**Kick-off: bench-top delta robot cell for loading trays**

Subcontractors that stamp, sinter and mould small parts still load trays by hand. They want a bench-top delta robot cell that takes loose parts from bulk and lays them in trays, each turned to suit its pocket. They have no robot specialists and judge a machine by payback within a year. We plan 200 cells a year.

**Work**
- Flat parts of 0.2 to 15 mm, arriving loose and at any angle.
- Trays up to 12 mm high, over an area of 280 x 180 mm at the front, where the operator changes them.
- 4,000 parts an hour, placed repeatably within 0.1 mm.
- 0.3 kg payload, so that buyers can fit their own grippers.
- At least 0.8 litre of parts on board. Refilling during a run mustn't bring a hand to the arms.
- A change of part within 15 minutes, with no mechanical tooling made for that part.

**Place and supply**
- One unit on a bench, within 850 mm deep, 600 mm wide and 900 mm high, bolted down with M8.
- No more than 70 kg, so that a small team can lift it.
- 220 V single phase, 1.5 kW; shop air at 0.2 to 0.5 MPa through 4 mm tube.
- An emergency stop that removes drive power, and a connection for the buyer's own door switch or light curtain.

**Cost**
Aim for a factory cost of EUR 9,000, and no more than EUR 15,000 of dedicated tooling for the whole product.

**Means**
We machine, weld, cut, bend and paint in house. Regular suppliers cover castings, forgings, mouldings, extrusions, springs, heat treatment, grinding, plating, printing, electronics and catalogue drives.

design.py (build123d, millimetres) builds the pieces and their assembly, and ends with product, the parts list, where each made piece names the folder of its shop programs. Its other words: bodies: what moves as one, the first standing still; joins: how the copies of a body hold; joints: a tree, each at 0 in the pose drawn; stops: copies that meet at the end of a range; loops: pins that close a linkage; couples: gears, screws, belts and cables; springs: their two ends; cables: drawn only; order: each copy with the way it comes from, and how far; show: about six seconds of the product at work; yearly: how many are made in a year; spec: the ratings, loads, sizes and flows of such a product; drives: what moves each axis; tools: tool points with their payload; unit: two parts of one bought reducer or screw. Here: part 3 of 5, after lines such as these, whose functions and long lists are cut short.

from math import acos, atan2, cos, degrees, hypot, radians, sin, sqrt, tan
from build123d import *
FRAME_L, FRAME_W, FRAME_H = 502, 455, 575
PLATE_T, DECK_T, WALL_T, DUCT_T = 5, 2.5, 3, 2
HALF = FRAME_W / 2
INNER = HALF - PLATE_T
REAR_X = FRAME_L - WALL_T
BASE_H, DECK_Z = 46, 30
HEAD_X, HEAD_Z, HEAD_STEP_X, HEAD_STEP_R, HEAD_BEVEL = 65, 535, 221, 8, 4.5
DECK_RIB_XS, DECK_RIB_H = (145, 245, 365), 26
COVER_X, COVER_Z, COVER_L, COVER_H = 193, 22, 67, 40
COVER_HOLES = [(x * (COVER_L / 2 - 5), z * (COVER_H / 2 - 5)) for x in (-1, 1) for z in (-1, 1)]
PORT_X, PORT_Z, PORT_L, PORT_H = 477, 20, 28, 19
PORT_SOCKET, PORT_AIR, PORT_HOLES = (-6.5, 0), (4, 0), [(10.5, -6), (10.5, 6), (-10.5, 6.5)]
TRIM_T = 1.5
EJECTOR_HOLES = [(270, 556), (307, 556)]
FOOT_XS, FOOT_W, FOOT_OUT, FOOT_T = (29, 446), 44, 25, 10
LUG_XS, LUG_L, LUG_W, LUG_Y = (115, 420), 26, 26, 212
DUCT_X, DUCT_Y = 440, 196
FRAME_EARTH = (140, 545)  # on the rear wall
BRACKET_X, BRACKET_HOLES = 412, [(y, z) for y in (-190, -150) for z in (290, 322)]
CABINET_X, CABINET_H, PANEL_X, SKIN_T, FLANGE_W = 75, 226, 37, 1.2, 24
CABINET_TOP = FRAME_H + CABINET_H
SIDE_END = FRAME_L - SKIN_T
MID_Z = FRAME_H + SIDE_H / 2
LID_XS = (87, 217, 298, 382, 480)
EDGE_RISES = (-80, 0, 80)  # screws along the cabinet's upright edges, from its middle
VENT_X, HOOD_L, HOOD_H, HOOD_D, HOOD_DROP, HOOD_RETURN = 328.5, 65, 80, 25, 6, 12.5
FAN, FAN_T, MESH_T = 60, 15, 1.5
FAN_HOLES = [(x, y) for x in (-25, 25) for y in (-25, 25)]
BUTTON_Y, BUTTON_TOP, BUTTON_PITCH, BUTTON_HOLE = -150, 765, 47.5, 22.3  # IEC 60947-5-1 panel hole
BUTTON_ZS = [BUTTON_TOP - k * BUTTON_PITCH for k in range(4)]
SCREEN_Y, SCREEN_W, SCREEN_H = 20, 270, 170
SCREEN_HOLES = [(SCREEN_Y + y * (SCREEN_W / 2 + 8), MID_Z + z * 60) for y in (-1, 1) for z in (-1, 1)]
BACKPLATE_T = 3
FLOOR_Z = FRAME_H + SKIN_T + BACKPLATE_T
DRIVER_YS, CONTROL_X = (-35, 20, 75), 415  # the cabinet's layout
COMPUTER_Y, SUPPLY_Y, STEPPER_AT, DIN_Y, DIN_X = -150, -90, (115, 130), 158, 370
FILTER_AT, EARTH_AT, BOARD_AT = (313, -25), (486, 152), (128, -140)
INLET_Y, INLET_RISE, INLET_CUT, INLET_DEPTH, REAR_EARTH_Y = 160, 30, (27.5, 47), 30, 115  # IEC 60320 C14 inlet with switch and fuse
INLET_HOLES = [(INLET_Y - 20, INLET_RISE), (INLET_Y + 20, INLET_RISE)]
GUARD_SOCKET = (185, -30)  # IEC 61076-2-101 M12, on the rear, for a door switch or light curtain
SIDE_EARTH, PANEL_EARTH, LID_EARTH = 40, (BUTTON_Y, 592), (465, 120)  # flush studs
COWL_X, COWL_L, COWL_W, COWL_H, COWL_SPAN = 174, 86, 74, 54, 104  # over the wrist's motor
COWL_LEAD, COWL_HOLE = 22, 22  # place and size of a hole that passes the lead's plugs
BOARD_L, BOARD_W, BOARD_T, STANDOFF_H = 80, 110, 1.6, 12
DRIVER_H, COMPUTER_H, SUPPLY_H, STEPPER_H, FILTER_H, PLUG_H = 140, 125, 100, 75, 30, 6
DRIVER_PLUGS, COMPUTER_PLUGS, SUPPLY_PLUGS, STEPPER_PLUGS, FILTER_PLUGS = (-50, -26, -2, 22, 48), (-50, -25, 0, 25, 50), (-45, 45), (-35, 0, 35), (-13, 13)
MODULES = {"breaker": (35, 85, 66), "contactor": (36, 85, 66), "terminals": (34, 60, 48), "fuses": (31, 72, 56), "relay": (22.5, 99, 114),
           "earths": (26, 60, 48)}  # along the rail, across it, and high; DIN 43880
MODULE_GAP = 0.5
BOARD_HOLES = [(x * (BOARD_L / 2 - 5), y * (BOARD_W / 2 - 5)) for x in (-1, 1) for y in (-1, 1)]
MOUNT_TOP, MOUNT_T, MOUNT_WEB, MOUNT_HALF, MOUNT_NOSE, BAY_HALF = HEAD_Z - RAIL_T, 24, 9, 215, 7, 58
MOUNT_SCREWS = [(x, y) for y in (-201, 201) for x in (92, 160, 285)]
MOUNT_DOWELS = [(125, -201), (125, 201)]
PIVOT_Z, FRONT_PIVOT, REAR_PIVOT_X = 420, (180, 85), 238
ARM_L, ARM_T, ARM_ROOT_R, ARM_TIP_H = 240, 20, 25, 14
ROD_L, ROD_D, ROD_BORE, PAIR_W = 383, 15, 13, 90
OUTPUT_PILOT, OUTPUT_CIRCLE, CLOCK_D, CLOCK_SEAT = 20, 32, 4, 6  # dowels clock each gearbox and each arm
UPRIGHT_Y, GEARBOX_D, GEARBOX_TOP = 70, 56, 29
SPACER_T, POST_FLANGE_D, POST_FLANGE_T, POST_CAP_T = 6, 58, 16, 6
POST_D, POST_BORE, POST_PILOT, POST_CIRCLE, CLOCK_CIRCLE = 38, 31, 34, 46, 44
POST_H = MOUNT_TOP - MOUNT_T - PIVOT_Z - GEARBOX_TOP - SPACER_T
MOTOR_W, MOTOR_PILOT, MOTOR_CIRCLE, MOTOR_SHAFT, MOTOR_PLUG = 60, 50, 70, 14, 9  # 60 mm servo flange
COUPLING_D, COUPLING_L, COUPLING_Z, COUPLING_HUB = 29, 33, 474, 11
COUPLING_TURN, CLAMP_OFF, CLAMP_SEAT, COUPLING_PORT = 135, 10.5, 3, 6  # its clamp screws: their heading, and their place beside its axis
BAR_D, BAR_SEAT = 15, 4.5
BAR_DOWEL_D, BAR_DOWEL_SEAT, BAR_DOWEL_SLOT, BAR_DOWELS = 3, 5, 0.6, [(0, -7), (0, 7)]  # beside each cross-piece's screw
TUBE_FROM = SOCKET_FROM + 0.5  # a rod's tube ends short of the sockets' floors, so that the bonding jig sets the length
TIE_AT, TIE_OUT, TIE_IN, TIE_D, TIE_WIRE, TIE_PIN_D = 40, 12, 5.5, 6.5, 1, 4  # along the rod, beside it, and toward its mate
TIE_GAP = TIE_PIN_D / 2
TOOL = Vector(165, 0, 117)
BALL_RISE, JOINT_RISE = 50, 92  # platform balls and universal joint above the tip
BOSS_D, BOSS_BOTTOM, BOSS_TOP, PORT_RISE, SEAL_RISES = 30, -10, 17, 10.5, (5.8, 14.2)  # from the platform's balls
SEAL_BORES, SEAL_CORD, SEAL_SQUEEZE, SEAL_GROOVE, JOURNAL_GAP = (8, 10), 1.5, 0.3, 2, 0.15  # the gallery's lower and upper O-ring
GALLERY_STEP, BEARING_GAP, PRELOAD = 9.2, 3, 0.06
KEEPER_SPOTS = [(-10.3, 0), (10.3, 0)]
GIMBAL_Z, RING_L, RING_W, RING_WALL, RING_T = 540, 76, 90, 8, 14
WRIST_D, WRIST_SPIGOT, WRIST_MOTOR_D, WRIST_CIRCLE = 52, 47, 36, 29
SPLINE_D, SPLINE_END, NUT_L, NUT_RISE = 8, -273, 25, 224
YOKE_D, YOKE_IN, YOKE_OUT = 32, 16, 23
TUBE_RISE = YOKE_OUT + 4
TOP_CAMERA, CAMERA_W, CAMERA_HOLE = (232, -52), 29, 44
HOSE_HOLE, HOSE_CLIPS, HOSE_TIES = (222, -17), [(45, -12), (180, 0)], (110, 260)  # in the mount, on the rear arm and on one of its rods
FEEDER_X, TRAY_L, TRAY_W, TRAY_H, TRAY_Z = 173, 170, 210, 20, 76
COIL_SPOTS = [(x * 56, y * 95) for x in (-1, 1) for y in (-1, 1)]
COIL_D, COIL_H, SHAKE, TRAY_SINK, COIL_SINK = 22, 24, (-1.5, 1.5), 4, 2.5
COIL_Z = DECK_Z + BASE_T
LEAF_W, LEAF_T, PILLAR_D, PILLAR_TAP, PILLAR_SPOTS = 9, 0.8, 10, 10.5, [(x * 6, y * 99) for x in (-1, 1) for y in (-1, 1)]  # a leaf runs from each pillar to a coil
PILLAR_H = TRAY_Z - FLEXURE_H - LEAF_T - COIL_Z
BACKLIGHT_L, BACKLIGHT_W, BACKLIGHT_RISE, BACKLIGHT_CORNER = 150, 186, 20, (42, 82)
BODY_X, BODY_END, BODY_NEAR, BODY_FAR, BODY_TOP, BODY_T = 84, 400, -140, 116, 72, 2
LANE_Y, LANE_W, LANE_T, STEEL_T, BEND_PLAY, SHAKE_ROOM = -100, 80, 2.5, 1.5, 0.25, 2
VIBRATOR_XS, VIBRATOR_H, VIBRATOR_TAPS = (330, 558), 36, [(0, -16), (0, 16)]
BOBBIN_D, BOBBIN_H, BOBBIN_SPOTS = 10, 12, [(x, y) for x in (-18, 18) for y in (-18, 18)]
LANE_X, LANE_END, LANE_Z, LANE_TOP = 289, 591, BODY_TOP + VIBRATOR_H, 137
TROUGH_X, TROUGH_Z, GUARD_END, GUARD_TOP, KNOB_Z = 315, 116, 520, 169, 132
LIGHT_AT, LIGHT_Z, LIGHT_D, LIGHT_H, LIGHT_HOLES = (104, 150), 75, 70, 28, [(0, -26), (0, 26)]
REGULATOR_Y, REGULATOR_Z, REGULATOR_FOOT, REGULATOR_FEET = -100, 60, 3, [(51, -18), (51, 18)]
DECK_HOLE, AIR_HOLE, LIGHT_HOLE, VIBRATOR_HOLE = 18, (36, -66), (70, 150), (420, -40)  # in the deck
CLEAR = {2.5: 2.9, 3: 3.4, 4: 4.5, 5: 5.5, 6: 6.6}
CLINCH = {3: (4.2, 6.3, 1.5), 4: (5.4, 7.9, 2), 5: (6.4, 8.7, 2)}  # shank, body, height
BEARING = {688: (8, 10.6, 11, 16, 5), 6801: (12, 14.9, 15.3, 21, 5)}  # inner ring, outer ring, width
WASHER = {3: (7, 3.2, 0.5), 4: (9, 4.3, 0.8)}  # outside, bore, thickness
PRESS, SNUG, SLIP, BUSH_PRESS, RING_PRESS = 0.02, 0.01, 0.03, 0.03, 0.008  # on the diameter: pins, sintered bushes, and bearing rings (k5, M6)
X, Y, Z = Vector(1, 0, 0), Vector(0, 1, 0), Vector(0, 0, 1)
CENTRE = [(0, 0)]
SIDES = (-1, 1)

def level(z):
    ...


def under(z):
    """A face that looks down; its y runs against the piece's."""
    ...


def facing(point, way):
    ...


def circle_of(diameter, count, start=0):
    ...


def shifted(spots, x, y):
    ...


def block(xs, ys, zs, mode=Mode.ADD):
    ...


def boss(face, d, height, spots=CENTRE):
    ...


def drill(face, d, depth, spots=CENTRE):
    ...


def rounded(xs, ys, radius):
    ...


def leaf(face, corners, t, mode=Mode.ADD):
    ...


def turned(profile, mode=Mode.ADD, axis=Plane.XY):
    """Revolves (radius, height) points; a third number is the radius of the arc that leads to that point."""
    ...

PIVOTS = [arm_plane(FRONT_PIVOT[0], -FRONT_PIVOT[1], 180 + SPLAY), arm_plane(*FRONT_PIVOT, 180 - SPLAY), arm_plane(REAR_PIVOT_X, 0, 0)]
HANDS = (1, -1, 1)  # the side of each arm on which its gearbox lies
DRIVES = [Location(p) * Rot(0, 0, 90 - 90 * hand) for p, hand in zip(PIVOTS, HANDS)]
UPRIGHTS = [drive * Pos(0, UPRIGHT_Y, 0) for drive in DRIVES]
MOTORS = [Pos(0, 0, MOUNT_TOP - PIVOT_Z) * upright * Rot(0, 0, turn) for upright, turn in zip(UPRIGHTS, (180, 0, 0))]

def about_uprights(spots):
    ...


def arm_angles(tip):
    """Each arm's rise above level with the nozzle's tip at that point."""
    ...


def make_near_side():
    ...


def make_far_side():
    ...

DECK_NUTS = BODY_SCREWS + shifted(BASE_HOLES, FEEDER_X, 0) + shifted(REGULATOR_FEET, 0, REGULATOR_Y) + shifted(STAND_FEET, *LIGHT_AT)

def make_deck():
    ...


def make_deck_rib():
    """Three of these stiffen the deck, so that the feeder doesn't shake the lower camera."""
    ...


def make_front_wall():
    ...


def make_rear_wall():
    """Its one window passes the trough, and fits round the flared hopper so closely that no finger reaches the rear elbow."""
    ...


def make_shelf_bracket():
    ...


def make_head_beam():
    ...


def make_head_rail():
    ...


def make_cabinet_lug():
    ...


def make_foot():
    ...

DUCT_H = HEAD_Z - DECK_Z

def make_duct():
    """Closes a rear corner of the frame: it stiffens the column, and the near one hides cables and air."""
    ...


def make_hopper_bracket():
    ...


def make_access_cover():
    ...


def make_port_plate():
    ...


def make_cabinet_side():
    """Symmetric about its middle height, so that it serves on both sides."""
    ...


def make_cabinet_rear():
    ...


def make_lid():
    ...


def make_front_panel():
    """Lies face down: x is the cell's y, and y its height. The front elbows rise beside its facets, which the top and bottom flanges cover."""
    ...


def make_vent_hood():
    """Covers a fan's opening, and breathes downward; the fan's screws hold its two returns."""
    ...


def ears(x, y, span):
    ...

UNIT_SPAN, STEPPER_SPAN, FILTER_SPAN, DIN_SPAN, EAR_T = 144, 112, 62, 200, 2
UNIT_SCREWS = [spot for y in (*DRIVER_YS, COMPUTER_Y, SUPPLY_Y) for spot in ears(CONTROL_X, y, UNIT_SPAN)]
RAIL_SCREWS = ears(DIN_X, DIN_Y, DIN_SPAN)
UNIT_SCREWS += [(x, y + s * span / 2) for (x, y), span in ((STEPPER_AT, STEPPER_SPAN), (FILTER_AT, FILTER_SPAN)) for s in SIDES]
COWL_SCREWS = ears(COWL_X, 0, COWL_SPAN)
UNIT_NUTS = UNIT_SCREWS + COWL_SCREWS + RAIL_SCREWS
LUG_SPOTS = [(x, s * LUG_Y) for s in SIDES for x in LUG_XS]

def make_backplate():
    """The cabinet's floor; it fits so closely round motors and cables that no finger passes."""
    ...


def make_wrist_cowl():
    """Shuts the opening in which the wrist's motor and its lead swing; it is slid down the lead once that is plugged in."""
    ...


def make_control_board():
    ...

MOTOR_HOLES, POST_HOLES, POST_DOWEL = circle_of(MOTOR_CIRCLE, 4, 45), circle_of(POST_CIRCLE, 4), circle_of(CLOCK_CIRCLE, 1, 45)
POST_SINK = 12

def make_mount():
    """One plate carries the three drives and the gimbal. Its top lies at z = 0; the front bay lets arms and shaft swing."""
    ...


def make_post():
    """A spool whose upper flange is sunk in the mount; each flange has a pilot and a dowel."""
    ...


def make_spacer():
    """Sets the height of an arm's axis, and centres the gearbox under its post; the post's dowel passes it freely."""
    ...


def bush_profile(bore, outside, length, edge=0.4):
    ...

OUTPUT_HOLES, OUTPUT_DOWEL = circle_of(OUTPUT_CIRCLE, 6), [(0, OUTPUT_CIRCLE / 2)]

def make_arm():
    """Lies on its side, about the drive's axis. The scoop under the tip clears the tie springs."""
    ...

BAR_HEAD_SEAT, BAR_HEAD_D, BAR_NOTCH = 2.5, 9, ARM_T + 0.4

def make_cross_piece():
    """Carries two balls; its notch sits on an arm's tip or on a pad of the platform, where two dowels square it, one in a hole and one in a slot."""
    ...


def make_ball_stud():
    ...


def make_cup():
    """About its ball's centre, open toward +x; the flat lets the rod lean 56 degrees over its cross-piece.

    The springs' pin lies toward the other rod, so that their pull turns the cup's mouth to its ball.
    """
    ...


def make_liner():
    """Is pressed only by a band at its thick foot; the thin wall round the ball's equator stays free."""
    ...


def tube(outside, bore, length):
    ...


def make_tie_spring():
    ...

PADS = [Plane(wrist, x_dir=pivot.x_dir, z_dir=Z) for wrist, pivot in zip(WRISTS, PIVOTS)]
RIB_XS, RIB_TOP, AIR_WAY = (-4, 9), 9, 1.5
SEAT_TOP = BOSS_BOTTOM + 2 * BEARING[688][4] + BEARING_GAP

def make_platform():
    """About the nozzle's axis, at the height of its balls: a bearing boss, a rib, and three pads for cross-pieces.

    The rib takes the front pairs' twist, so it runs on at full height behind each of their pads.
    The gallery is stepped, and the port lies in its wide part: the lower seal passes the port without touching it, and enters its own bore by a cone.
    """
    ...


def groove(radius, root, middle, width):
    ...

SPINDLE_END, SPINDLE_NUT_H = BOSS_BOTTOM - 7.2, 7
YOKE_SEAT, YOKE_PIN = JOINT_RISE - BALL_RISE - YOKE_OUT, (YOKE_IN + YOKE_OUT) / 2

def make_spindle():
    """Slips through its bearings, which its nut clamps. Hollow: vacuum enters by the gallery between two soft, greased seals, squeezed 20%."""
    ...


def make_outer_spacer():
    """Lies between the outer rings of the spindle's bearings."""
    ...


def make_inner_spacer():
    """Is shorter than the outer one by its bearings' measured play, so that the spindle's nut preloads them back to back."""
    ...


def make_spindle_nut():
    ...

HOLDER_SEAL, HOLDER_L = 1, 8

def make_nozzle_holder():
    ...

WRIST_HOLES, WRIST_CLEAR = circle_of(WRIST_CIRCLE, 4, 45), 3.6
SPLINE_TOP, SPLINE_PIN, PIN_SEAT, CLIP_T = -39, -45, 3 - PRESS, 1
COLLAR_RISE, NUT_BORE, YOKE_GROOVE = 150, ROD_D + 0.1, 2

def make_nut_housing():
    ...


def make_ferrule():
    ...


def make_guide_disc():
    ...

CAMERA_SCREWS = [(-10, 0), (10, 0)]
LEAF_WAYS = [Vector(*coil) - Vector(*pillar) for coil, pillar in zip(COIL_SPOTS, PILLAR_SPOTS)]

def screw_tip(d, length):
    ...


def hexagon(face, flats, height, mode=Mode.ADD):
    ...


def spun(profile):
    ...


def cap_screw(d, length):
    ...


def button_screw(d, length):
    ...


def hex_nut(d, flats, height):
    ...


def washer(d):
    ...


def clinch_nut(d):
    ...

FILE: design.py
def pin(d, length):
    return spun([(0, 0), (0.4 * d, 0), (d / 2, 0.1 * d), (d / 2, length - 0.1 * d), (0.4 * d, length), (0, length)])


def diamond_pin():
    with BuildPart() as dowel:
        add(pin(6, 20))
        for s in SIDES:
            block((-3, 3), (s * 2.2, s * 3), (MOUNT_WEB, 20), Mode.SUBTRACT)
    return dowel.part


HOSE_D, HOSE_LIFT = 4, 3


def hose_clip():
    with BuildPart() as clip:
        block((-4, 4), (-4, 4), (0, HOSE_LIFT + 2.5))
        drill(facing((4, 0, HOSE_LIFT), X), HOSE_D + 0.1, 8)
        block((-4, 4), (-1.4, 1.4), (HOSE_LIFT, 2 * HOSE_LIFT), Mode.SUBTRACT)
    return clip.part


def hose_tie():
    eye = [(ROD_D / 2 + HOSE_LIFT, 0)]
    with BuildPart() as tie:
        boss(level(0), ROD_D + 1.6, 2.5)
        boss(level(0), HOSE_D + 1.8, 2.5, eye)
        drill(level(2.5), ROD_D, 2.5)
        drill(level(2.5), HOSE_D + 0.1, 2.5, eye)
    return tie.part


def o_ring(bore, cord):
    with BuildPart() as ring:
        Torus((bore + cord) / 2, cord / 2)
    return ring.part


def inner_ring(number):
    return tube(BEARING[number][1], BEARING[number][0], BEARING[number][4])


def outer_ring(number):
    return tube(BEARING[number][3], BEARING[number][1] + 0.1, BEARING[number][4])


TIE_PIN_HALF = TIE_OUT + 3


def tie_pin():
    r = TIE_PIN_D / 2
    half = [*groove(r, r - TIE_WIRE, TIE_OUT, 1.5 * TIE_WIRE), (r, TIE_PIN_HALF - 0.4), (r - 0.4, TIE_PIN_HALF), (0, TIE_PIN_HALF)]
    return spun([(a, -z) for a, z in reversed(half)] + half)


def circlip():
    with BuildPart() as clip:
        boss(level(0), 14.8, CLIP_T)
        drill(level(CLIP_T), 11.5, CLIP_T)
        block((0, 8), (-1, 1), (0, CLIP_T), Mode.SUBTRACT)
    return clip.part


WASHER_T, TERMINAL_T, BARREL_D, BARREL_END = 0.5, 0.8, 4.4, 14


def ring_terminal():
    with BuildPart() as lug:
        boss(level(0), 8, TERMINAL_T)
        block((0, 8), (-1.5, 1.5), (0, TERMINAL_T))
        boss(facing((6, 0, BARREL_D / 2 + 0.1), X), BARREL_D, BARREL_END - 6)
        drill(level(TERMINAL_T), 4.3, TERMINAL_T)
    return lug.part


def grommet(hole, t, bore=None):
    r, inside = hole / 2, (bore or hole - 4) / 2
    return spun([(inside, -2), (r - 0.5, -2), (r + 0.7, 0), (r, 0), (r, t), (r + 2, t), (r + 1, t + 2), (inside, t + 2)])


# ---------------------------------------------------------------- bought: the robot's units
MOTOR_L, MOTOR_FLANGE, MOTOR_STUB, MOTOR_SOCKETS = 128, 8, 30, (90, 116)


def servo():
    half = MOTOR_W / 2
    with BuildPart() as case:
        leaf(Plane.XY, rounded((-half, half), (-half, half), 5), MOTOR_L)
        drill(level(MOTOR_L), 18, MOTOR_L - MOTOR_FLANGE, circle_of(MOTOR_CIRCLE + 6, 4, 45))
        drill(level(MOTOR_FLANGE), CLEAR[5], MOTOR_FLANGE, MOTOR_HOLES)
        boss(under(0), MOTOR_PILOT - 0.04, 3)
        for z in MOTOR_SOCKETS:  # power with brake, and encoder
            block((half, half + MOTOR_PLUG), (-8, 8), (z - 7, z + 7))
        drill(level(70), MOTOR_SHAFT + 0.1, 73)
    return case.part


def servo_rotor():
    with BuildPart() as rotor:
        turned([*screw_tip(MOTOR_SHAFT - 0.02, MOTOR_STUB)[:3], (MOTOR_SHAFT / 2 - 0.01, 69.9), (0, 69.9)])
    return rotor.part


CLAMP_FACE, CLAMP_SPOTS = Plane.YZ.offset(CLAMP_SEAT), [(CLAMP_OFF, z) for z in (COUPLING_HUB / 2, COUPLING_L - COUPLING_HUB / 2)]


def coupling():
    """Two slit hubs, with a disc pack behind each."""
    r = COUPLING_D / 2
    packs = [point for z in (COUPLING_HUB + 1, COUPLING_L - COUPLING_HUB - 1) for point in groove(r, r - 1, z, 2)]
    with BuildPart() as unit:
        turned([(MOTOR_SHAFT / 2, 0), (r, 0), *packs, (r, COUPLING_L), (MOTOR_SHAFT / 2, COUPLING_L)])
        for z in (0, COUPLING_L - COUPLING_HUB - 2):
            block((-0.5, 0.5), (0, r), (z, z + COUPLING_HUB + 2), Mode.SUBTRACT)
        drill(CLAMP_FACE.offset(r), 5.8, r, CLAMP_SPOTS)
        drill(CLAMP_FACE, CLEAR[3], CLAMP_SEAT, CLAMP_SPOTS)
        drill(Plane.YZ, 3, r, CLAMP_SPOTS)
    return unit.part


OUTPUT_D, OUTPUT_BACK, OUTPUT_END, INPUT_END = 42, 24, UPRIGHT_Y - 7.2, -12
GEARBOX_CAP, GEARBOX_RING = -28, (50, 44, 4)  # a bright ring lies round its lower bearing cap


def gearbox():
    """About the arm's pivot: the input stands upright, the output points to -y."""
    r, upright = GEARBOX_D / 2, Plane((0, UPRIGHT_Y, 0))
    with BuildPart() as case:
        turned([(0, -40), (19, -40), (22, -36), (22, GEARBOX_CAP), (r, GEARBOX_CAP), (r, GEARBOX_TOP - 1), (r - 1, GEARBOX_TOP), (0, GEARBOX_TOP)], axis=upright)
        boss(facing((0, 17, 0), Y), GEARBOX_D - 3, UPRIGHT_Y - 17)
        turned([(0, -48), (3, -47), (1.5, -44.5), (3.5, -43.5), (3.5, -38), (0, -38)], axis=Plane((14, UPRIGHT_Y - 8, 0)))  # grease nipple
        top, face = upright.offset(GEARBOX_TOP), facing((0, ARM_T / 2, 0), -Y)
        drill(top, POST_PILOT, 3)
        drill(top, MOTOR_SHAFT + 0.1, GEARBOX_TOP - INPUT_END + 0.1)
        drill(top, 5, 11, POST_HOLES)
        drill(top, CLOCK_D + SLIP, CLOCK_SEAT + 1, POST_DOWEL)
        drill(face, OUTPUT_D + 0.1, OUTPUT_BACK - ARM_T / 2 + 0.1)
        drill(face, 20.1, OUTPUT_END - ARM_T / 2 + 0.1)
    return case.part


def gearbox_output():
    face = Plane.XZ.offset(-ARM_T / 2)
    with BuildPart() as output:
        boss(face, OUTPUT_PILOT - 0.04, 6)
        boss(face.offset(ARM_T / 2 - OUTPUT_BACK), OUTPUT_D, OUTPUT_BACK - ARM_T / 2)
        boss(face.offset(ARM_T / 2 - OUTPUT_END), 20, OUTPUT_END - OUTPUT_BACK)
        drill(face, 5, 12, OUTPUT_HOLES)
        drill(face, CLOCK_D - PRESS, CLOCK_SEAT, OUTPUT_DOWEL)
    return output.part


def gearbox_input():
    r, seat, collar = MOTOR_SHAFT / 2 - 0.01, 45, GEARBOX_TOP - 2.9
    with BuildPart() as shaft:
        turned([(0, INPUT_END), (r, INPUT_END), (r, collar), (10, collar), (10, seat), (r, seat), (r, seat + 22.5), (r - 0.5, seat + 23), (0, seat + 23)])
    return shaft.part


WRIST_MOTOR_L, STEPPER_SHAFT = 45, 5


def wrist_motor():
    with BuildPart() as case:
        boss(level(0), WRIST_MOTOR_D, WRIST_MOTOR_L)
        boss(under(0), 21.96, 2)
        block((-7, 7), (-4, 4), (WRIST_MOTOR_L, WRIST_MOTOR_L + 5))  # socket
        drill(level(30), STEPPER_SHAFT + 0.1, 32)
        drill(under(0), 3, 7.5, WRIST_HOLES)
    return case.part


def wrist_rotor():
    with BuildPart() as rotor:
        boss(level(-13), STEPPER_SHAFT - 0.02, 42.9)
        block((-3, 3), (-3, -2), (-13, -3), Mode.SUBTRACT)
    return rotor.part


RACES = circle_of(SPLINE_D + 0.8, 2)

def spline_shaft():
    with BuildPart() as shaft:
        turned([(0, SPLINE_END), (SPLINE_D / 2 - 0.01, SPLINE_END), (SPLINE_D / 2 - 0.01, SPLINE_TOP - 0.4), (SPLINE_D / 2 - 0.4, SPLINE_TOP), (0, SPLINE_TOP)])
        drill(level(SPLINE_TOP), 2.4, SPLINE_TOP - SPLINE_END, RACES)
        drill(facing((0, SPLINE_D, SPLINE_PIN), Y), 3, 2 * SPLINE_D)
        drill(under(SPLINE_END), 3, 8)
    return shaft.part


def spline_nut():
    with BuildPart() as nut:
        boss(level(NUT_RISE), ROD_D, NUT_L)
        drill(level(NUT_RISE + NUT_L), SPLINE_D + 0.04, NUT_L)
        boss(level(NUT_RISE), 2.35, NUT_L, RACES)
    return nut.part


YOKE_EAR, TRUNNION_D, NIPPLE_AT = 12.5, 4, (0, -12.8)


def yoke():
    """About the joint's centre: its hub lies above, its ears on y, and its cross pin along x."""
    with BuildPart() as fork:
        with BuildSketch(Plane.XZ):
            Circle(4)
            Polygon((-4, 0), (4, 0), (4, 9), (7, YOKE_IN), (-7, YOKE_IN), (-4, 9), align=None)
        extrude(amount=YOKE_D, both=True)
        block((-YOKE_D, YOKE_D), (-YOKE_EAR, YOKE_EAR), (-YOKE_D, YOKE_D), Mode.SUBTRACT)
        boss(level(YOKE_IN), YOKE_D, YOKE_OUT - YOKE_IN)
        turned([(0, -5), (YOKE_D / 2, -5), (YOKE_D / 2, YOKE_OUT - 1), (YOKE_D / 2 - 1, YOKE_OUT), (0, YOKE_OUT)], Mode.INTERSECT)
        drill(level(YOKE_OUT), 8, YOKE_OUT - YOKE_IN)
        drill(facing((YOKE_D / 2, 0, YOKE_PIN), X), PIN_SEAT, YOKE_D)
        drill(facing((0, YOKE_D / 2, 0), Y), TRUNNION_D + 0.05, YOKE_D)
        drill(level(YOKE_OUT), 3, 5, [NIPPLE_AT])
    return fork.part


def joint_cross():
    with BuildPart() as cross:
        Box(8, 8, 6)
        for way in (X, -X, Y, -Y):
            boss(facing((0, 0, 0), way), 5.5, YOKE_EAR - 0.3)
            boss(facing((0, 0, 0), way), TRUNNION_D, YOKE_D / 2 - 0.5)
        for s in SIDES:
            block((s * (YOKE_EAR - 1), s * (YOKE_EAR - 0.05)), (-2.4, 2.4), (-2.4, 2.4))
            block((-2.4, 2.4), (s * (YOKE_EAR - 1), s * (YOKE_EAR - 0.05)), (-2.4, 2.4))
    return cross.part


def grease_nipple():
    return spun([(0, -3.5), (1.5, -3.5), (1.5, 0), (2.2, 0), (2.2, 3), (3.2, 3.5), (3.2, 15), (2.4, 16), (0, 16)])


def barb(d, flats, length, both_ends=False):
    """A fitting for 4 mm tube, with a thread of size d."""
    spigot = [(0, 0), (1.3, 0), (1.3, 2.5), (1.7, 2.5), (1.2, 5), (0, 5)]
    with BuildPart() as fitting:
        boss(under(0), d, length)
        hexagon(level(0), flats, 3)
        for end in (level(3), under(-length))[:1 + both_ends]:
            turned(spigot, axis=end)
        drill(level(8), 1.5, length + 13)
    return fitting.part


NOZZLE_Z = SPINDLE_END - HOLDER_L
NOZZLE_L = BALL_RISE + NOZZLE_Z


def nozzle():
    return spun([(AIR_WAY / 2, 3), (1.5, 3), (1.5, 0), (3, 0), (3, -7), (2.3, -7), (2.3, -16), (1.1, -18), (1.1, -NOZZLE_L), (AIR_WAY / 2, -NOZZLE_L)])


# ---------------------------------------------------------------- bought: vision, feeder and air
def camera(length, lens_d, lens_l, screw_z, rings=()):
    """Looks along +z from z = 0; its screws go into its +x side, and each of the lens's rings has a lock screw."""
    half = CAMERA_W / 2
    with BuildPart() as unit:
        leaf(level(-length), rounded((-half, half), (-half, half), 2), length)
        boss(level(0), lens_d, lens_l)
        drill(level(lens_l), lens_d - 4, 1.5)
        for z in rings:
            boss(level(z - 3), lens_d + 1, 6)
            boss(facing((0, lens_d / 2, z), Y), 3, 6)
        drill(Plane.YZ.offset(half), 3, 5.5, [(y, screw_z) for y, _ in CAMERA_SCREWS])
    return unit.part


LIGHT_BORE, GLOW_D, GLOW_T = 16, 54, 3


def ring_light():
    with BuildPart() as housing:
        turned(bush_profile(LIGHT_BORE, LIGHT_D, LIGHT_H, 0.8))
        drill(level(LIGHT_H), GLOW_D, GLOW_T)
        drill(under(0), 3, 6, LIGHT_HOLES)
    return housing.part


COIL_NECK, COIL_STEM, COIL_COLLAR, MOVER_TOP = 12.6, 8, (14, 17), PILLAR_H


def voice_coil():
    low, high = (end + stroke for end, stroke in zip(COIL_COLLAR, SHAKE))
    return spun([(2.5, 0), (COIL_D / 2, 0), (COIL_D / 2, COIL_H), (COIL_NECK / 2, COIL_H), (COIL_NECK / 2, COIL_H + 4), (COIL_STEM / 2 + 0.05, COIL_H + 4),
                 (COIL_STEM / 2 + 0.05, high), (8.05, high), (8.05, low), (0, low), (0, 8), (2.5, 8)])


def coil_mover():
    return spun([(0, COIL_COLLAR[0]), (8, COIL_COLLAR[0]), (8, COIL_COLLAR[1]), (COIL_STEM / 2, COIL_COLLAR[1]), (COIL_STEM / 2, MOVER_TOP), (2, MOVER_TOP),
                 (2, MOVER_TOP - 8), (0, MOVER_TOP - 8)])


def vibrator():
    """Its base plate stands on four rubber feet, with the counterweight between them; the coil lies ahead of the spring pack."""
    deck = BOBBIN_H + 2
    with BuildPart() as unit:
        block((-38, 36), (-38, 38), (BOBBIN_H, deck))
        block((-24, 24), (-24, 24), (deck, VIBRATOR_H))
        block((-11, 11), (-28, 28), (3, BOBBIN_H))
        boss(facing((-24, -13, 24), -X), 18, 20)
        boss(Plane.XZ.offset(24), 4, 1.2, [(s * 20, deck + 4) for s in SIDES])  # the cover's screws
        drill(under(BOBBIN_H), 4, 8, BOBBIN_SPOTS)
        drill(level(VIBRATOR_H), 4, 8, VIBRATOR_TAPS)
    return unit.part


REGULATOR_X, REGULATOR_RINGS, RING_LENGTH = 6, (6, 36), 10
REGULATOR_AXIS = Plane((0, 0, REGULATOR_Z), x_dir=Y, z_dir=X)


def regulator():
    with BuildPart() as unit:
        a, b = (x + RING_LENGTH for x in REGULATOR_RINGS)
        turned([(0, REGULATOR_X), (9, REGULATOR_X), (9, a), (12, a), (12, REGULATOR_RINGS[1]), (9, REGULATOR_RINGS[1]), (9, b), (10, b), (10, 60), (0, 60)], axis=REGULATOR_AXIS)
        block((60, BODY_X - 2), (-12, 12), (REGULATOR_Z - 13, REGULATOR_Z + 13))
        block((60, 79), (-7, 7), (DECK_Z, REGULATOR_Z - 9))
        leaf(level(DECK_Z), rounded((46, 79), (-23, 23), 3), REGULATOR_FOOT)
        boss(facing((67, -12, REGULATOR_Z), -Y), 8, 4)
        boss(level(REGULATOR_Z + 13), 8, 4, [(76, 0)])  # its setting screw
        for x in (65, 76):  # ports
            boss(facing((x, 12, REGULATOR_Z), Y), 8, 6)
        drill(level(DECK_Z + REGULATOR_FOOT), CLEAR[4], REGULATOR_FOOT, REGULATOR_FEET)
    return unit.part


EJECTOR_D = 18


def ejector():
    (x0, z), (x1, _) = EJECTOR_HOLES
    with BuildPart() as unit:
        block((x0 - 10, x1 + 10), (-INNER, EJECTOR_D - INNER), (z - 10, z + 10))
        drill(Plane.XZ.offset(INNER), 3, 7, EJECTOR_HOLES)
    return unit.part


def panel_socket(thread, length, flange_d, height):
    with BuildPart() as socket:
        boss(under(0), thread, length)
        boss(level(0), flange_d, height)
        drill(level(height), flange_d - 3.5, height)
        boss(level(0), 1, height - 1, circle_of(thread / 2.5, 4, 45))
    return socket.part


# ---------------------------------------------------------------- bought: controls but for the buttons
def inlet():
    with BuildPart() as socket:
        leaf(Plane.XY, rounded((-24, 24), (-29, 29), 6), 3)
        leaf(level(-INLET_DEPTH), rounded(*((0.2 - side / 2, side / 2 - 0.2) for side in INLET_CUT), 1), INLET_DEPTH)
        leaf(level(-13), rounded((-12, 12), (-22, -6), 1), 16, Mode.SUBTRACT)
        boss(level(-13), 2.5, 12, [(-7, -16), (7, -16), (0, -12)])
        block((-11, 11), (-4, 5), (3, 4))  # fuse drawer
        block((-9, 9), (9, 21), (3, 7))  # rocker
        drill(level(3), CLEAR[3], 3, ears(0, 0, 40))
    return socket.part


BEZEL_H, MUSHROOM_NECK = 7, 6


def button_body():
    with BuildPart() as body:
        turned([(0, -12), (11, -12), (11, 0), (13.5, 0), (13.5, 2), (12.5, BEZEL_H), (0, BEZEL_H)])
        block((-7.5, 7.5), (-7.5, 7.5), (-30, -12))
    return body.part


def button_cap():
    return spun([(0, 0), (12.5, 0), (12.5, 6.5), (11, 8.5), (0, 8.5)])


def stop_body():
    with BuildPart() as body:
        turned([(0, -12), (11, -12), (11, 0), (15, 0), *groove(15, 14, 4, 1), (15, BEZEL_H + MUSHROOM_NECK), (0, BEZEL_H + MUSHROOM_NECK)])
        block((-7.5, 7.5), (-7.5, 7.5), (-30, -12))
    return body.part


def mushroom():
    with BuildPart() as head:
        turned([(0, 0), (18.5, 0), (18.5, 8), (15, 12, 5), (0, 13, 120)])
        drill(level(13), 6, 13, circle_of(41, 10))
    return head.part


SCREEN_FLANGE = 2


def touch_screen():
    """Lies face down, as the front panel does."""
    xs, ys = (lambda grow, m=middle, h=half: (m - h - grow, m + h + grow) for middle, half in ((SCREEN_Y, SCREEN_W / 2), (MID_Z, SCREEN_H / 2)))
    with BuildPart() as screen:
        leaf(Plane.XY, rounded(xs(-0.3), ys(-0.3), 2), 28)
        leaf(level(SKIN_T), rounded(xs(13), ys(6), 3), SCREEN_FLANGE)
        drill(level(SKIN_T + SCREEN_FLANGE), CLEAR[3], SCREEN_FLANGE, SCREEN_HOLES)
    return screen.part


def fan():
    with BuildPart() as unit:
        leaf(Plane.XY, rounded((-FAN / 2, FAN / 2), (-FAN / 2, FAN / 2), 4), FAN_T)
        drill(level(FAN_T), FAN - 4, FAN_T)
        boss(level(0), 26, FAN_T)
        with Locations(level(FAN_T - 1)), PolarLocations(20, 4, 45):
            Box(17, 3, 2)
        with Locations(level(6)), PolarLocations(19, 7):
            Box(15, 11, 1, rotation=(35, 0, 0))
        drill(level(FAN_T), CLEAR[3], FAN_T, FAN_HOLES)
    return unit.part


def fan_filter():
    with BuildPart() as mesh:
        leaf(Plane.XY, rounded((-FAN / 2, FAN / 2), (-FAN / 2, FAN / 2), 4), MESH_T)
        with BuildSketch(), GridLocations(9, 1, 5, 1):
            Rectangle(8, 44)
        extrude(amount=MESH_T, mode=Mode.SUBTRACT)
        drill(level(MESH_T), CLEAR[3], MESH_T, FAN_HOLES)
    return mesh.part


def control_unit(span, width, height, plugs):
    """A case that stands on two ears, with a row of plugs on its top."""
    with BuildPart() as unit:
        block((-span / 2 - 6, span / 2 + 6), (-width / 2, width / 2), (0, EAR_T))
        block((8 - span / 2, span / 2 - 8), (-width / 2, width / 2), (0, height))
        for x in plugs:
            block((x - 8, x + 8), (-6, 6), (height, height + PLUG_H))
        drill(level(EAR_T), CLEAR[4], EAR_T, ears(0, 0, span))
    return unit.part


DIN_H = 7.5


def din_rail():
    half = [(13.5, 0), (13.5, DIN_H - 1), (17.5, DIN_H - 1), (17.5, DIN_H), (12.5, DIN_H), (12.5, 1)]  # EN 60715 top hat, 35 x 7.5
    with BuildPart() as rail:
        leaf(Plane.YZ.offset(-DIN_SPAN / 2 - 8), half + [(-y, z) for y, z in reversed(half)], DIN_SPAN + 16)
        drill(level(1), CLEAR[4], 1, ears(0, 0, DIN_SPAN))
    return rail.part


def din_module(name):
    width, length, height = MODULES[name]
    half = [(17.55, DIN_H), (17.55, DIN_H - 1.05), (16.9, DIN_H - 1.05), (17.8, 4), (length / 2, 4), (length / 2, height - 16), (18, height - 16), (18, height)]
    with BuildPart() as module:
        leaf(Plane.YZ.offset(-width / 2), half + [(-y, z) for y, z in reversed(half)], width)
    return module.part


# ---------------------------------------------------------------- where the copies lie
def on(face, spots=CENTRE):
    return [Location(face) * Pos(*spot) for spot in spots]


def below(z, spots=CENTRE):
    return on(under(z), [(x, -y) for x, y in spots])


def behind(face, depth, spots=CENTRE):
    """On the far side of a wall of that depth, looking the other way."""
    return [place * Pos(0, 0, -depth) * Rot(180, 0, 0) for place in on(face, spots)]


def within(frames, places):
    return [frame * place for frame in frames for place in places]


def copies(piece, places):
    return [place * piece for place in places]


def both_sides(half, spots, y=0, far_spots=None):
    """On the near and the far face of something that lies about y, looking outward."""
    return on(Plane.XZ.offset(half - y), spots) + behind(Plane.XZ.offset(half - y), 2 * half, far_spots or spots)


NEAR = Plane.XZ.offset(HALF)
PORT, COVER = Location(NEAR) * Pos(PORT_X, PORT_Z), Location(NEAR) * Pos(COVER_X, COVER_Z)
PANEL = Plane.YZ.offset(PANEL_X)
BUTTONS = behind(PANEL, 0, [(BUTTON_Y, z) for z in BUTTON_ZS])
VENTS = [Location(Plane((VENT_X, s * HALF, MID_Z), x_dir=-s * X, z_dir=s * Y)) for s in SIDES]
EDGE_SPOTS = [(s * LUG_Y, MID_Z + rise) for s in SIDES for rise in EDGE_RISES]
LID_SPOTS = [(x, s * LUG_Y) for s in SIDES for x in LID_XS]
DIN_PITCHES = [width + MODULE_GAP for width, _, _ in MODULES.values()]
DIN_PLACES = {name: DIN_X + (sum(DIN_PITCHES[:k]) - sum(DIN_PITCHES[k + 1:])) / 2 for k, name in enumerate(MODULES)}

DRAWN = arm_angles(TOOL)
ARMS = [Location(pivot) * Rot(0, -angle, 0) * Rot(90, 0, 0) for pivot, angle in zip(PIVOTS, DRAWN)]
OUTPUTS = [drive * Rot(0, -hand * angle, 0) for drive, hand, angle in zip(DRIVES, HANDS, DRAWN)]
PLATFORM, GIMBAL, JOINT = Pos(TOOL + Z * BALL_RISE), Pos(TOOL.X, TOOL.Y, GIMBAL_Z), Pos(TOOL + Z * JOINT_RISE)
BARS = [arm * Pos(ARM_L, 0, 0) for arm in ARMS] + [PLATFORM * Location(Plane(pad.origin, x_dir=Z, z_dir=-pad.y_dir)) for pad in PADS]
BAR_ENDS = [Pos(0, 0, PAIR_W / 2), Pos(0, 0, -PAIR_W / 2) * Rot(180, 0, 0)]
STUDS = within(BARS, BAR_ENDS)
ELBOWS, WRIST_BALLS = [s.position for s in STUDS[:6]], [s.position for s in STUDS[6:]]
PARTNER = [1, 0, 3, 2, 5, 4]


def rod_plane(k):
    """At rod k's upper ball: z runs down the rod, x toward the other rod of the pair."""
    down, across = (WRIST_BALLS[k] - ELBOWS[k]).normalized(), ELBOWS[PARTNER[k]] - ELBOWS[k]
    return Plane(ELBOWS[k], x_dir=across - down * across.dot(down), z_dir=down)


RODS = [rod_plane(k) for k in range(6)]
CUPS = within(map(Location, RODS), [Pos(), Pos(0, 0, ROD_L) * Rot(180, 0, 0)])
TIES = [(k, start, (RODS[k + 1].from_local_coords((TIE_IN, -s * TIE_OUT, along)) - start).normalized()) for k in (0, 2, 4) for along in (TIE_AT, ROD_L - TIE_AT) for s in SIDES
        for start in [RODS[k].from_local_coords((TIE_IN, s * TIE_OUT, along))]]
POSTS = within(UPRIGHTS, on(level(GEARBOX_TOP + SPACER_T)))
COUPLINGS = within(UPRIGHTS, [Pos(0, 0, COUPLING_Z - PIVOT_Z) * Rot(0, 0, COUPLING_TURN)])
RING_ENDS = [Location(facing((s * RING_L / 2, 0, 0), s * X)) for s in SIDES]
RING_SIDES = [Location(facing((0, s * RING_W / 2, 0), s * Y)) for s in SIDES]
COILS = on(level(COIL_Z), shifted(COIL_SPOTS, FEEDER_X, 0))
PILLARS = on(level(COIL_Z), shifted(PILLAR_SPOTS, FEEDER_X, 0))
LEAVES = [pillar * Location(Plane((0, 0, PILLAR_H), x_dir=way, z_dir=Z)) for pillar, way in zip(PILLARS, LEAF_WAYS)]
LIGHT = Pos(*LIGHT_AT)
TOOL_BEARINGS = [(0, 0, BOSS_BOTTOM), (0, 0, SEAT_TOP - BEARING[688][4])]
TROUGH_END = Plane((LANE_END, LANE_Y, KNOB_Z), x_dir=Y, z_dir=X)
REAR = Plane((FRAME_L, 0, MID_Z), x_dir=Y, z_dir=X)
EARTH_SHEETS = {"Cabinet rear-1": SKIN_T, "Backplate-1": BACKPLATE_T, "Rear wall-1": WALL_T, "Cabinet side-1": SKIN_T, "Cabinet side-2": SKIN_T, "Front panel-1": SKIN_T, "Lid-1": SKIN_T}
EARTHS = [*behind(REAR, SKIN_T, [(REAR_EARTH_Y, INLET_RISE)]), Pos(*EARTH_AT, FLOOR_Z), *behind(Plane.YZ.offset(REAR_X), 0, [FRAME_EARTH]),
          *on(Plane.YZ.offset(CABINET_X + SKIN_T), [(s * LUG_Y, MID_Z + s * SIDE_EARTH) for s in SIDES]), *on(PANEL.offset(SKIN_T), [PANEL_EARTH]), *below(CABINET_TOP - SKIN_T, [LID_EARTH])]
LUG_TURNS = (-90, 90, 0, 90, 90, 180, 180)  # of the one terminal on each stud
EARTH_LUGS = [earth * Pos(0, 0, WASHER_T) * Rot(0, 0, turn) for earth, turn in zip(EARTHS, LUG_TURNS)]
BOARD_Z, BACKLIGHT_Z = FLOOR_Z - BACKPLATE_T + STANDOFF_H, DECK_Z + BACKLIGHT_RISE

if __name__ == "__main__":
    assembly = Compound(children=[
        Location(Plane.XZ.offset(INNER)) * make_near_side(),  # Near side-1
        Location(Plane.XZ.offset(-HALF)) * make_far_side(),  # Far side-1
        Pos(0, 0, DECK_Z - DECK_T) * make_deck(),  # Deck-1
        *copies(make_deck_rib(), [Location(Plane.YZ.offset(x)) for x in DECK_RIB_XS]),  # Deck rib
        Location(Plane.YZ) * make_front_wall(),  # Front wall-1
        Location(Plane.YZ.offset(REAR_X)) * make_rear_wall(),  # Rear wall-1
        Location(Plane.YZ.offset(HEAD_X)) * make_head_beam(),  # Head beam-1
        Location(Plane.YZ.offset(BRACKET_X)) * make_hopper_bracket(),  # Hopper bracket-1
        Pos() * make_shelf_bracket(),  # Shelf bracket-1
        *copies(make_head_rail(), [Location(under(HEAD_Z)), Pos(0, 0, MOUNT_TOP)]),  # Head rail
        *copies(make_duct(), [Location(Plane((DUCT_X, s * DUCT_Y, DECK_Z + DUCT_H / 2), x_dir=X, z_dir=s * Y)) for s in SIDES]),  # Duct
        *copies(make_cabinet_lug(), [Pos(x, s * INNER, FRAME_H - PLATE_T) * Rot(0, 0, 90 + 90 * s) for s in SIDES for x in LUG_XS]),  # Cabinet lug
        *copies(make_foot(), [Pos(x, s * HALF) * Rot(0, 0, 90 - 90 * s) for s in SIDES for x in FOOT_XS]),  # Foot
        COVER * make_access_cover(),  # Access cover-1
        *copies(button_screw(3, 6), within([COVER], on(level(TRIM_T), COVER_HOLES))),  # Cover screw
        PORT * make_port_plate(),  # Port plate-1
        *copies(button_screw(2.5, 6), within([PORT], on(level(TRIM_T), PORT_HOLES))),  # Port screw
        PORT * Pos(*PORT_SOCKET, TRIM_T) * panel_socket(8, 12, 9, 4),  # Signal socket-1
        PORT * Pos(*PORT_AIR, TRIM_T) * barb(5, 7, 7, True),  # Air inlet-1
        Location(REAR) * Pos(INLET_Y, INLET_RISE) * inlet(),  # Mains inlet-1
        *copies(clinch_nut(3), behind(REAR, SKIN_T, INLET_HOLES)),  # Inlet nut
        *copies(button_screw(3, 6), on(REAR.offset(3), INLET_HOLES)),  # Inlet screw
        Location(REAR) * Pos(*GUARD_SOCKET) * panel_socket(12, 12, 14.5, 4),  # Guard socket-1
        *copies(pin(4, 10), [earth * Pos(0, 0, -t) for earth, t in zip(EARTHS, EARTH_SHEETS.values())]),  # Earth stud
        *copies(tube(8, 4.3, WASHER_T), EARTHS),  # Earth washer
        *copies(ring_terminal(), EARTH_LUGS),  # Earth lug
        *copies(hex_nut(4, 7, 3.2), within(EARTHS, on(level(WASHER_T + TERMINAL_T)))),  # Earth nut
        *copies(clinch_nut(4), below(DECK_Z - DECK_T, DECK_NUTS)),  # Deck nut
        *copies(grommet(DECK_HOLE, DECK_T), on(level(DECK_Z - DECK_T), [AIR_HOLE, LIGHT_HOLE, VIBRATOR_HOLE])),  # Deck grommet
        Pos() * ejector(),  # Ejector-1
        *copies(button_screw(3, 10), on(NEAR, EJECTOR_HOLES)),  # Ejector screw
        Pos(0, REGULATOR_Y) * regulator(),  # Regulator-1
        *copies(tube(24, 18, RING_LENGTH), [Pos(x, REGULATOR_Y) * Location(REGULATOR_AXIS) for x in REGULATOR_RINGS]),  # Regulator ring
        *copies(button_screw(4, 8), on(level(DECK_Z + REGULATOR_FOOT), shifted(REGULATOR_FEET, 0, REGULATOR_Y))),  # Regulator screw

        *copies(make_cabinet_side(), [Location(Plane((0, s * HALF, MID_Z), x_dir=X, z_dir=-s * Y)) for s in SIDES]),  # Cabinet side
        Location(Plane.YZ.offset(SIDE_END)) * Pos(0, MID_Z) * make_cabinet_rear(),  # Cabinet rear-1
        Pos(0, 0, CABINET_TOP - SKIN_T) * make_lid(),  # Lid-1
        Location(PANEL) * make_front_panel(),  # Front panel-1
        Pos(0, 0, FLOOR_Z - BACKPLATE_T) * make_backplate(),  # Backplate-1
        Pos(COWL_X, 0, FLOOR_Z) * make_wrist_cowl(),  # Wrist cowl-1
        Pos(COWL_X + COWL_LEAD, 0, FLOOR_Z + COWL_H - EAR_T) * grommet(COWL_HOLE, EAR_T, 5),  # Cowl grommet-1
        *copies(button_screw(4, 8), on(level(FLOOR_Z + EAR_T), COWL_SCREWS)),  # Cowl screw
        *copies(make_vent_hood(), VENTS),  # Vent hood
        *copies(clinch_nut(3), within(VENTS, on(level(SKIN_T), FAN_HOLES))),  # Hood nut
        *copies(fan_filter(), within(VENTS, behind(Plane.XY, SKIN_T))),  # Fan filter
        *copies(fan(), within(VENTS, behind(Plane.XY, SKIN_T + MESH_T))),  # Fan
        *copies(cap_screw(3, 25), within(VENTS, behind(Plane.XY, SKIN_T + MESH_T + FAN_T, FAN_HOLES))),  # Fan screw
        *copies(clinch_nut(4), below(CABINET_TOP - 2 * SKIN_T, LID_SPOTS)),  # Lid nut
        *copies(cap_screw(4, 6), on(level(CABINET_TOP), LID_SPOTS)),  # Lid screw
        *copies(clinch_nut(3), behind(Plane.YZ.offset(SIDE_END), SKIN_T, EDGE_SPOTS)),  # Rear nut
        *copies(button_screw(3, 6), on(Plane.YZ.offset(FRAME_L), EDGE_SPOTS)),  # Rear screw
        *copies(clinch_nut(4), behind(Plane.YZ.offset(CABINET_X), SKIN_T, EDGE_SPOTS)),  # Panel nut
        *copies(button_screw(4, 6), on(Plane.YZ.offset(CABINET_X + SKIN_T), EDGE_SPOTS)),  # Panel screw
        *copies(cap_screw(5, 10), on(level(FLOOR_Z), LUG_SPOTS)),  # Lug screw
        BUTTONS[0] * stop_body(),  # Stop switch-1
        BUTTONS[0] * Pos(0, 0, BEZEL_H + MUSHROOM_NECK) * mushroom(),  # Mushroom-1
        *copies(button_body(), BUTTONS[1:]),  # Button
        BUTTONS[1] * Pos(0, 0, BEZEL_H) * button_cap(),  # Yellow cap-1
        BUTTONS[2] * Pos(0, 0, BEZEL_H) * button_cap(),  # Red cap-1
        BUTTONS[3] * Pos(0, 0, BEZEL_H) * button_cap(),  # Green cap-1
        *copies(hex_nut(22, 26, 4), within(BUTTONS, behind(Plane.XY, SKIN_T))),  # Button nut
        Location(PANEL) * touch_screen(),  # Touch screen-1
        *copies(pin(3, 10), on(PANEL, SCREEN_HOLES)),  # Screen stud
        *copies(hex_nut(3, 5.5, 2.4), on(PANEL.offset(SKIN_T + SCREEN_FLANGE), SCREEN_HOLES)),  # Screen nut
        *copies(control_unit(UNIT_SPAN, 42, DRIVER_H, DRIVER_PLUGS), [Pos(CONTROL_X, y, FLOOR_Z) for y in DRIVER_YS]),  # Servo driver
        Pos(CONTROL_X, COMPUTER_Y, FLOOR_Z) * control_unit(UNIT_SPAN, 56, COMPUTER_H, COMPUTER_PLUGS),  # Computer-1
        Pos(CONTROL_X, SUPPLY_Y, FLOOR_Z) * control_unit(UNIT_SPAN, 40, SUPPLY_H, SUPPLY_PLUGS),  # Power supply-1
        Pos(*STEPPER_AT, FLOOR_Z) * Rot(0, 0, 90) * control_unit(STEPPER_SPAN, 28, STEPPER_H, STEPPER_PLUGS),  # Wrist driver-1
        Pos(*FILTER_AT, FLOOR_Z) * Rot(0, 0, 90) * control_unit(FILTER_SPAN, 38, FILTER_H, FILTER_PLUGS),  # Mains filter-1
        Pos(DIN_X, DIN_Y, FLOOR_Z) * din_rail(),  # Rail-1
        Pos(DIN_PLACES["breaker"], DIN_Y, FLOOR_Z) * din_module("breaker"),  # Breaker-1
        Pos(DIN_PLACES["contactor"], DIN_Y, FLOOR_Z) * din_module("contactor"),  # Contactor-1
        Pos(DIN_PLACES["relay"], DIN_Y, FLOOR_Z) * din_module("relay"),  # Safety relay-1
        Pos(DIN_PLACES["terminals"], DIN_Y, FLOOR_Z) * din_module("terminals"),  # Terminal block-1
        Pos(DIN_PLACES["fuses"], DIN_Y, FLOOR_Z) * din_module("fuses"),  # Fuse block-1
        Pos(DIN_PLACES["earths"], DIN_Y, FLOOR_Z) * din_module("earths"),  # Earth block-1
        *copies(clinch_nut(4), below(FLOOR_Z - BACKPLATE_T, UNIT_NUTS)),  # Unit nut
        *copies(button_screw(4, 8), on(level(FLOOR_Z + EAR_T), UNIT_SCREWS)),  # Unit screw
        *copies(button_screw(4, 6), on(level(FLOOR_Z + 1), RAIL_SCREWS)),  # Rail screw
        *copies(tube(CLINCH[3][0], 3, STANDOFF_H), on(level(FLOOR_Z - BACKPLATE_T), shifted(BOARD_HOLES, *BOARD_AT))),  # Board standoff
        Pos(*BOARD_AT, BOARD_Z) * make_control_board(),  # Control board-1
        *copies(button_screw(3, 6), on(level(BOARD_Z + BOARD_T), shifted(BOARD_HOLES, *BOARD_AT))),  # Board screw

        Pos(0, 0, MOUNT_TOP) * make_mount(),  # Mount-1
        *copies(cap_screw(6, 20), below(MOUNT_TOP - MOUNT_WEB, MOUNT_SCREWS)),  # Mount screw
        Pos(*MOUNT_DOWELS[0], MOUNT_TOP - MOUNT_WEB) * pin(6, 20),  # Mount dowel-1
        Pos(*MOUNT_DOWELS[1], MOUNT_TOP - MOUNT_WEB) * diamond_pin(),  # Diamond pin-1
        *copies(make_post(), POSTS),  # Post
        *copies(pin(CLOCK_D, 2 * CLOCK_SEAT), within(POSTS, on(level(POST_H), POST_DOWEL))),  # Post dowel
        *copies(pin(CLOCK_D, 20), within(POSTS, on(level(-SPACER_T - CLOCK_SEAT), POST_DOWEL))),  # Gearbox dowel
        *copies(make_spacer(), within(UPRIGHTS, on(level(GEARBOX_TOP)))),  # Spacer
        *copies(gearbox(), DRIVES),  # Gearbox
        *copies(tube(*GEARBOX_RING), within(UPRIGHTS, on(level(GEARBOX_CAP - GEARBOX_RING[2])))),  # Gearbox ring

        *copies(gearbox_input(), UPRIGHTS),  # Gearbox input
        *copies(gearbox_output(), OUTPUTS),  # Gearbox output
        *copies(cap_screw(5, 70), on(level(MOUNT_TOP - POST_SINK), about_uprights(POST_HOLES))),  # Post screw
        *copies(coupling(), COUPLINGS),  # Coupling
        *copies(cap_screw(3, 10), within(COUPLINGS, on(CLAMP_FACE, CLAMP_SPOTS))),  # Coupling screw
        *copies(servo(), MOTORS),  # Servo
        *copies(servo_rotor(), within(UPRIGHTS, on(level(MOUNT_TOP - PIVOT_Z)))),  # Servo rotor
        *copies(cap_screw(5, 16), on(level(MOUNT_TOP + MOTOR_FLANGE), about_uprights(MOTOR_HOLES))),  # Motor screw
        *copies(make_arm(), ARMS),  # Arm
        *copies(pin(CLOCK_D, 2 * CLOCK_SEAT), within(OUTPUTS, on(Plane.XZ.offset(-ARM_T / 2 - CLOCK_SEAT), OUTPUT_DOWEL))),  # Arm dowel
        *copies(button_screw(5, 30), within(OUTPUTS, on(Plane.XZ.offset(ARM_T / 2), OUTPUT_HOLES))),  # Arm screw
        *copies(make_cross_piece(), BARS),  # Cross piece
        *copies(pin(BAR_DOWEL_D, 2 * BAR_DOWEL_SEAT), within(BARS, on(Plane.YZ.offset(-BAR_SEAT - BAR_DOWEL_SEAT), BAR_DOWELS))),  # Cross dowel
        *copies(cap_screw(5, 16), within(BARS[:3], on(Plane.YZ.offset(BAR_HEAD_SEAT)))),  # Elbow screw
        *copies(cap_screw(5, 12), within(BARS[3:], on(Plane.YZ.offset(BAR_HEAD_SEAT)))),  # Platform screw
        *copies(make_ball_stud(), STUDS),  # Ball stud
        *copies(tube(ROD_D, ROD_BORE, ROD_L - 2 * TUBE_FROM), [Location(rod.offset(TUBE_FROM)) for rod in RODS]),  # Rod tube
        *copies(make_cup(), CUPS),  # Cup
        *copies(make_liner(), within(CUPS, [Rot(0, 90, 0)])),  # Liner
        *copies(tie_pin(), within(CUPS, on(facing((TIE_IN, 0, TIE_AT), Y)))),  # Tie pin
        *copies(make_tie_spring(), [Location(facing(start + way * TIE_GAP, way)) for _, start, way in TIES]),  # Tie spring
        *copies(hose_clip(), within(ARMS[2:], on(level(ARM_T / 2), HOSE_CLIPS))),  # Hose clip
        *copies(hose_tie(), [Location(RODS[4].offset(z)) for z in HOSE_TIES]),  # Hose tie

        PLATFORM * make_platform(),  # Platform-1
        *copies(outer_ring(688), within([PLATFORM], on(level(0), TOOL_BEARINGS))),  # Tool bearing
        *copies(inner_ring(688), within([PLATFORM], on(level(0), TOOL_BEARINGS))),  # Tool bearing ring
        PLATFORM * Pos(0, 0, BOSS_BOTTOM + BEARING[688][4]) * make_outer_spacer(),  # Outer spacer-1
        PLATFORM * Pos(0, 0, BOSS_BOTTOM + BEARING[688][4] + PRELOAD / 2) * make_inner_spacer(),  # Inner spacer-1
        *copies(washer(3), within([PLATFORM], below(BOSS_BOTTOM, KEEPER_SPOTS))),  # Keeper washer
        *copies(button_screw(3, 6), within([PLATFORM], below(BOSS_BOTTOM - WASHER[3][2], KEEPER_SPOTS))),  # Keeper screw
        PLATFORM * Location(facing((BOSS_D / 2, 0, PORT_RISE), X)) * barb(3, 4.5, 3.5),  # Vacuum barb-1
        PLATFORM * make_spindle(),  # Spindle-1
        PLATFORM * Pos(0, 0, SEAL_RISES[0]) * o_ring(SEAL_BORES[0], SEAL_CORD),  # Lower seal-1
        PLATFORM * Pos(0, 0, SEAL_RISES[1]) * o_ring(SEAL_BORES[1], SEAL_CORD),  # Upper seal-1
        PLATFORM * Pos(0, 0, BOSS_BOTTOM - SPINDLE_NUT_H) * make_spindle_nut(),  # Spindle nut-1
        PLATFORM * Pos(0, 0, (BOSS_BOTTOM - SPINDLE_NUT_H + SPINDLE_END - HOLDER_SEAL) / 2) * o_ring(10, 1.5),  # Holder seal-1
        PLATFORM * Pos(0, 0, SPINDLE_END) * make_nozzle_holder(),  # Nozzle holder-1
        PLATFORM * Pos(0, 0, NOZZLE_Z) * nozzle(),  # Nozzle-1
        *copies(yoke(), [JOINT, JOINT * Rot(180, 0, 90)]),  # Yoke
        JOINT * joint_cross(),  # Joint cross-1
        *copies(pin(3, 30), [JOINT * Location(facing(way * -15 + Z * rise, way)) for way, rise in ((X, YOKE_PIN), (Y, -YOKE_PIN))]),  # Yoke pin
        JOINT * Pos(*NIPPLE_AT, YOKE_OUT) * grease_nipple(),  # Grease nipple-1
        JOINT * Pos(0, 0, YOKE_OUT + YOKE_GROOVE / 2) * o_ring(15, 2.5),  # Yoke ring-1
        JOINT * make_ferrule(),  # Ferrule-1
        JOINT * Pos(0, 0, TUBE_RISE) * tube(ROD_D, ROD_BORE, NUT_RISE - TUBE_RISE),  # Shaft tube-1
        JOINT * make_nut_housing(),  # Nut housing-1
        JOINT * spline_nut(),  # Spline nut-1
        GIMBAL * spline_shaft(),  # Spline shaft-1
        GIMBAL * Pos(0, 0, SPLINE_END) * make_guide_disc(),  # Guide disc-1
        GIMBAL * Location(under(SPLINE_END - 2)) * cap_screw(3, 8),  # Disc screw-1
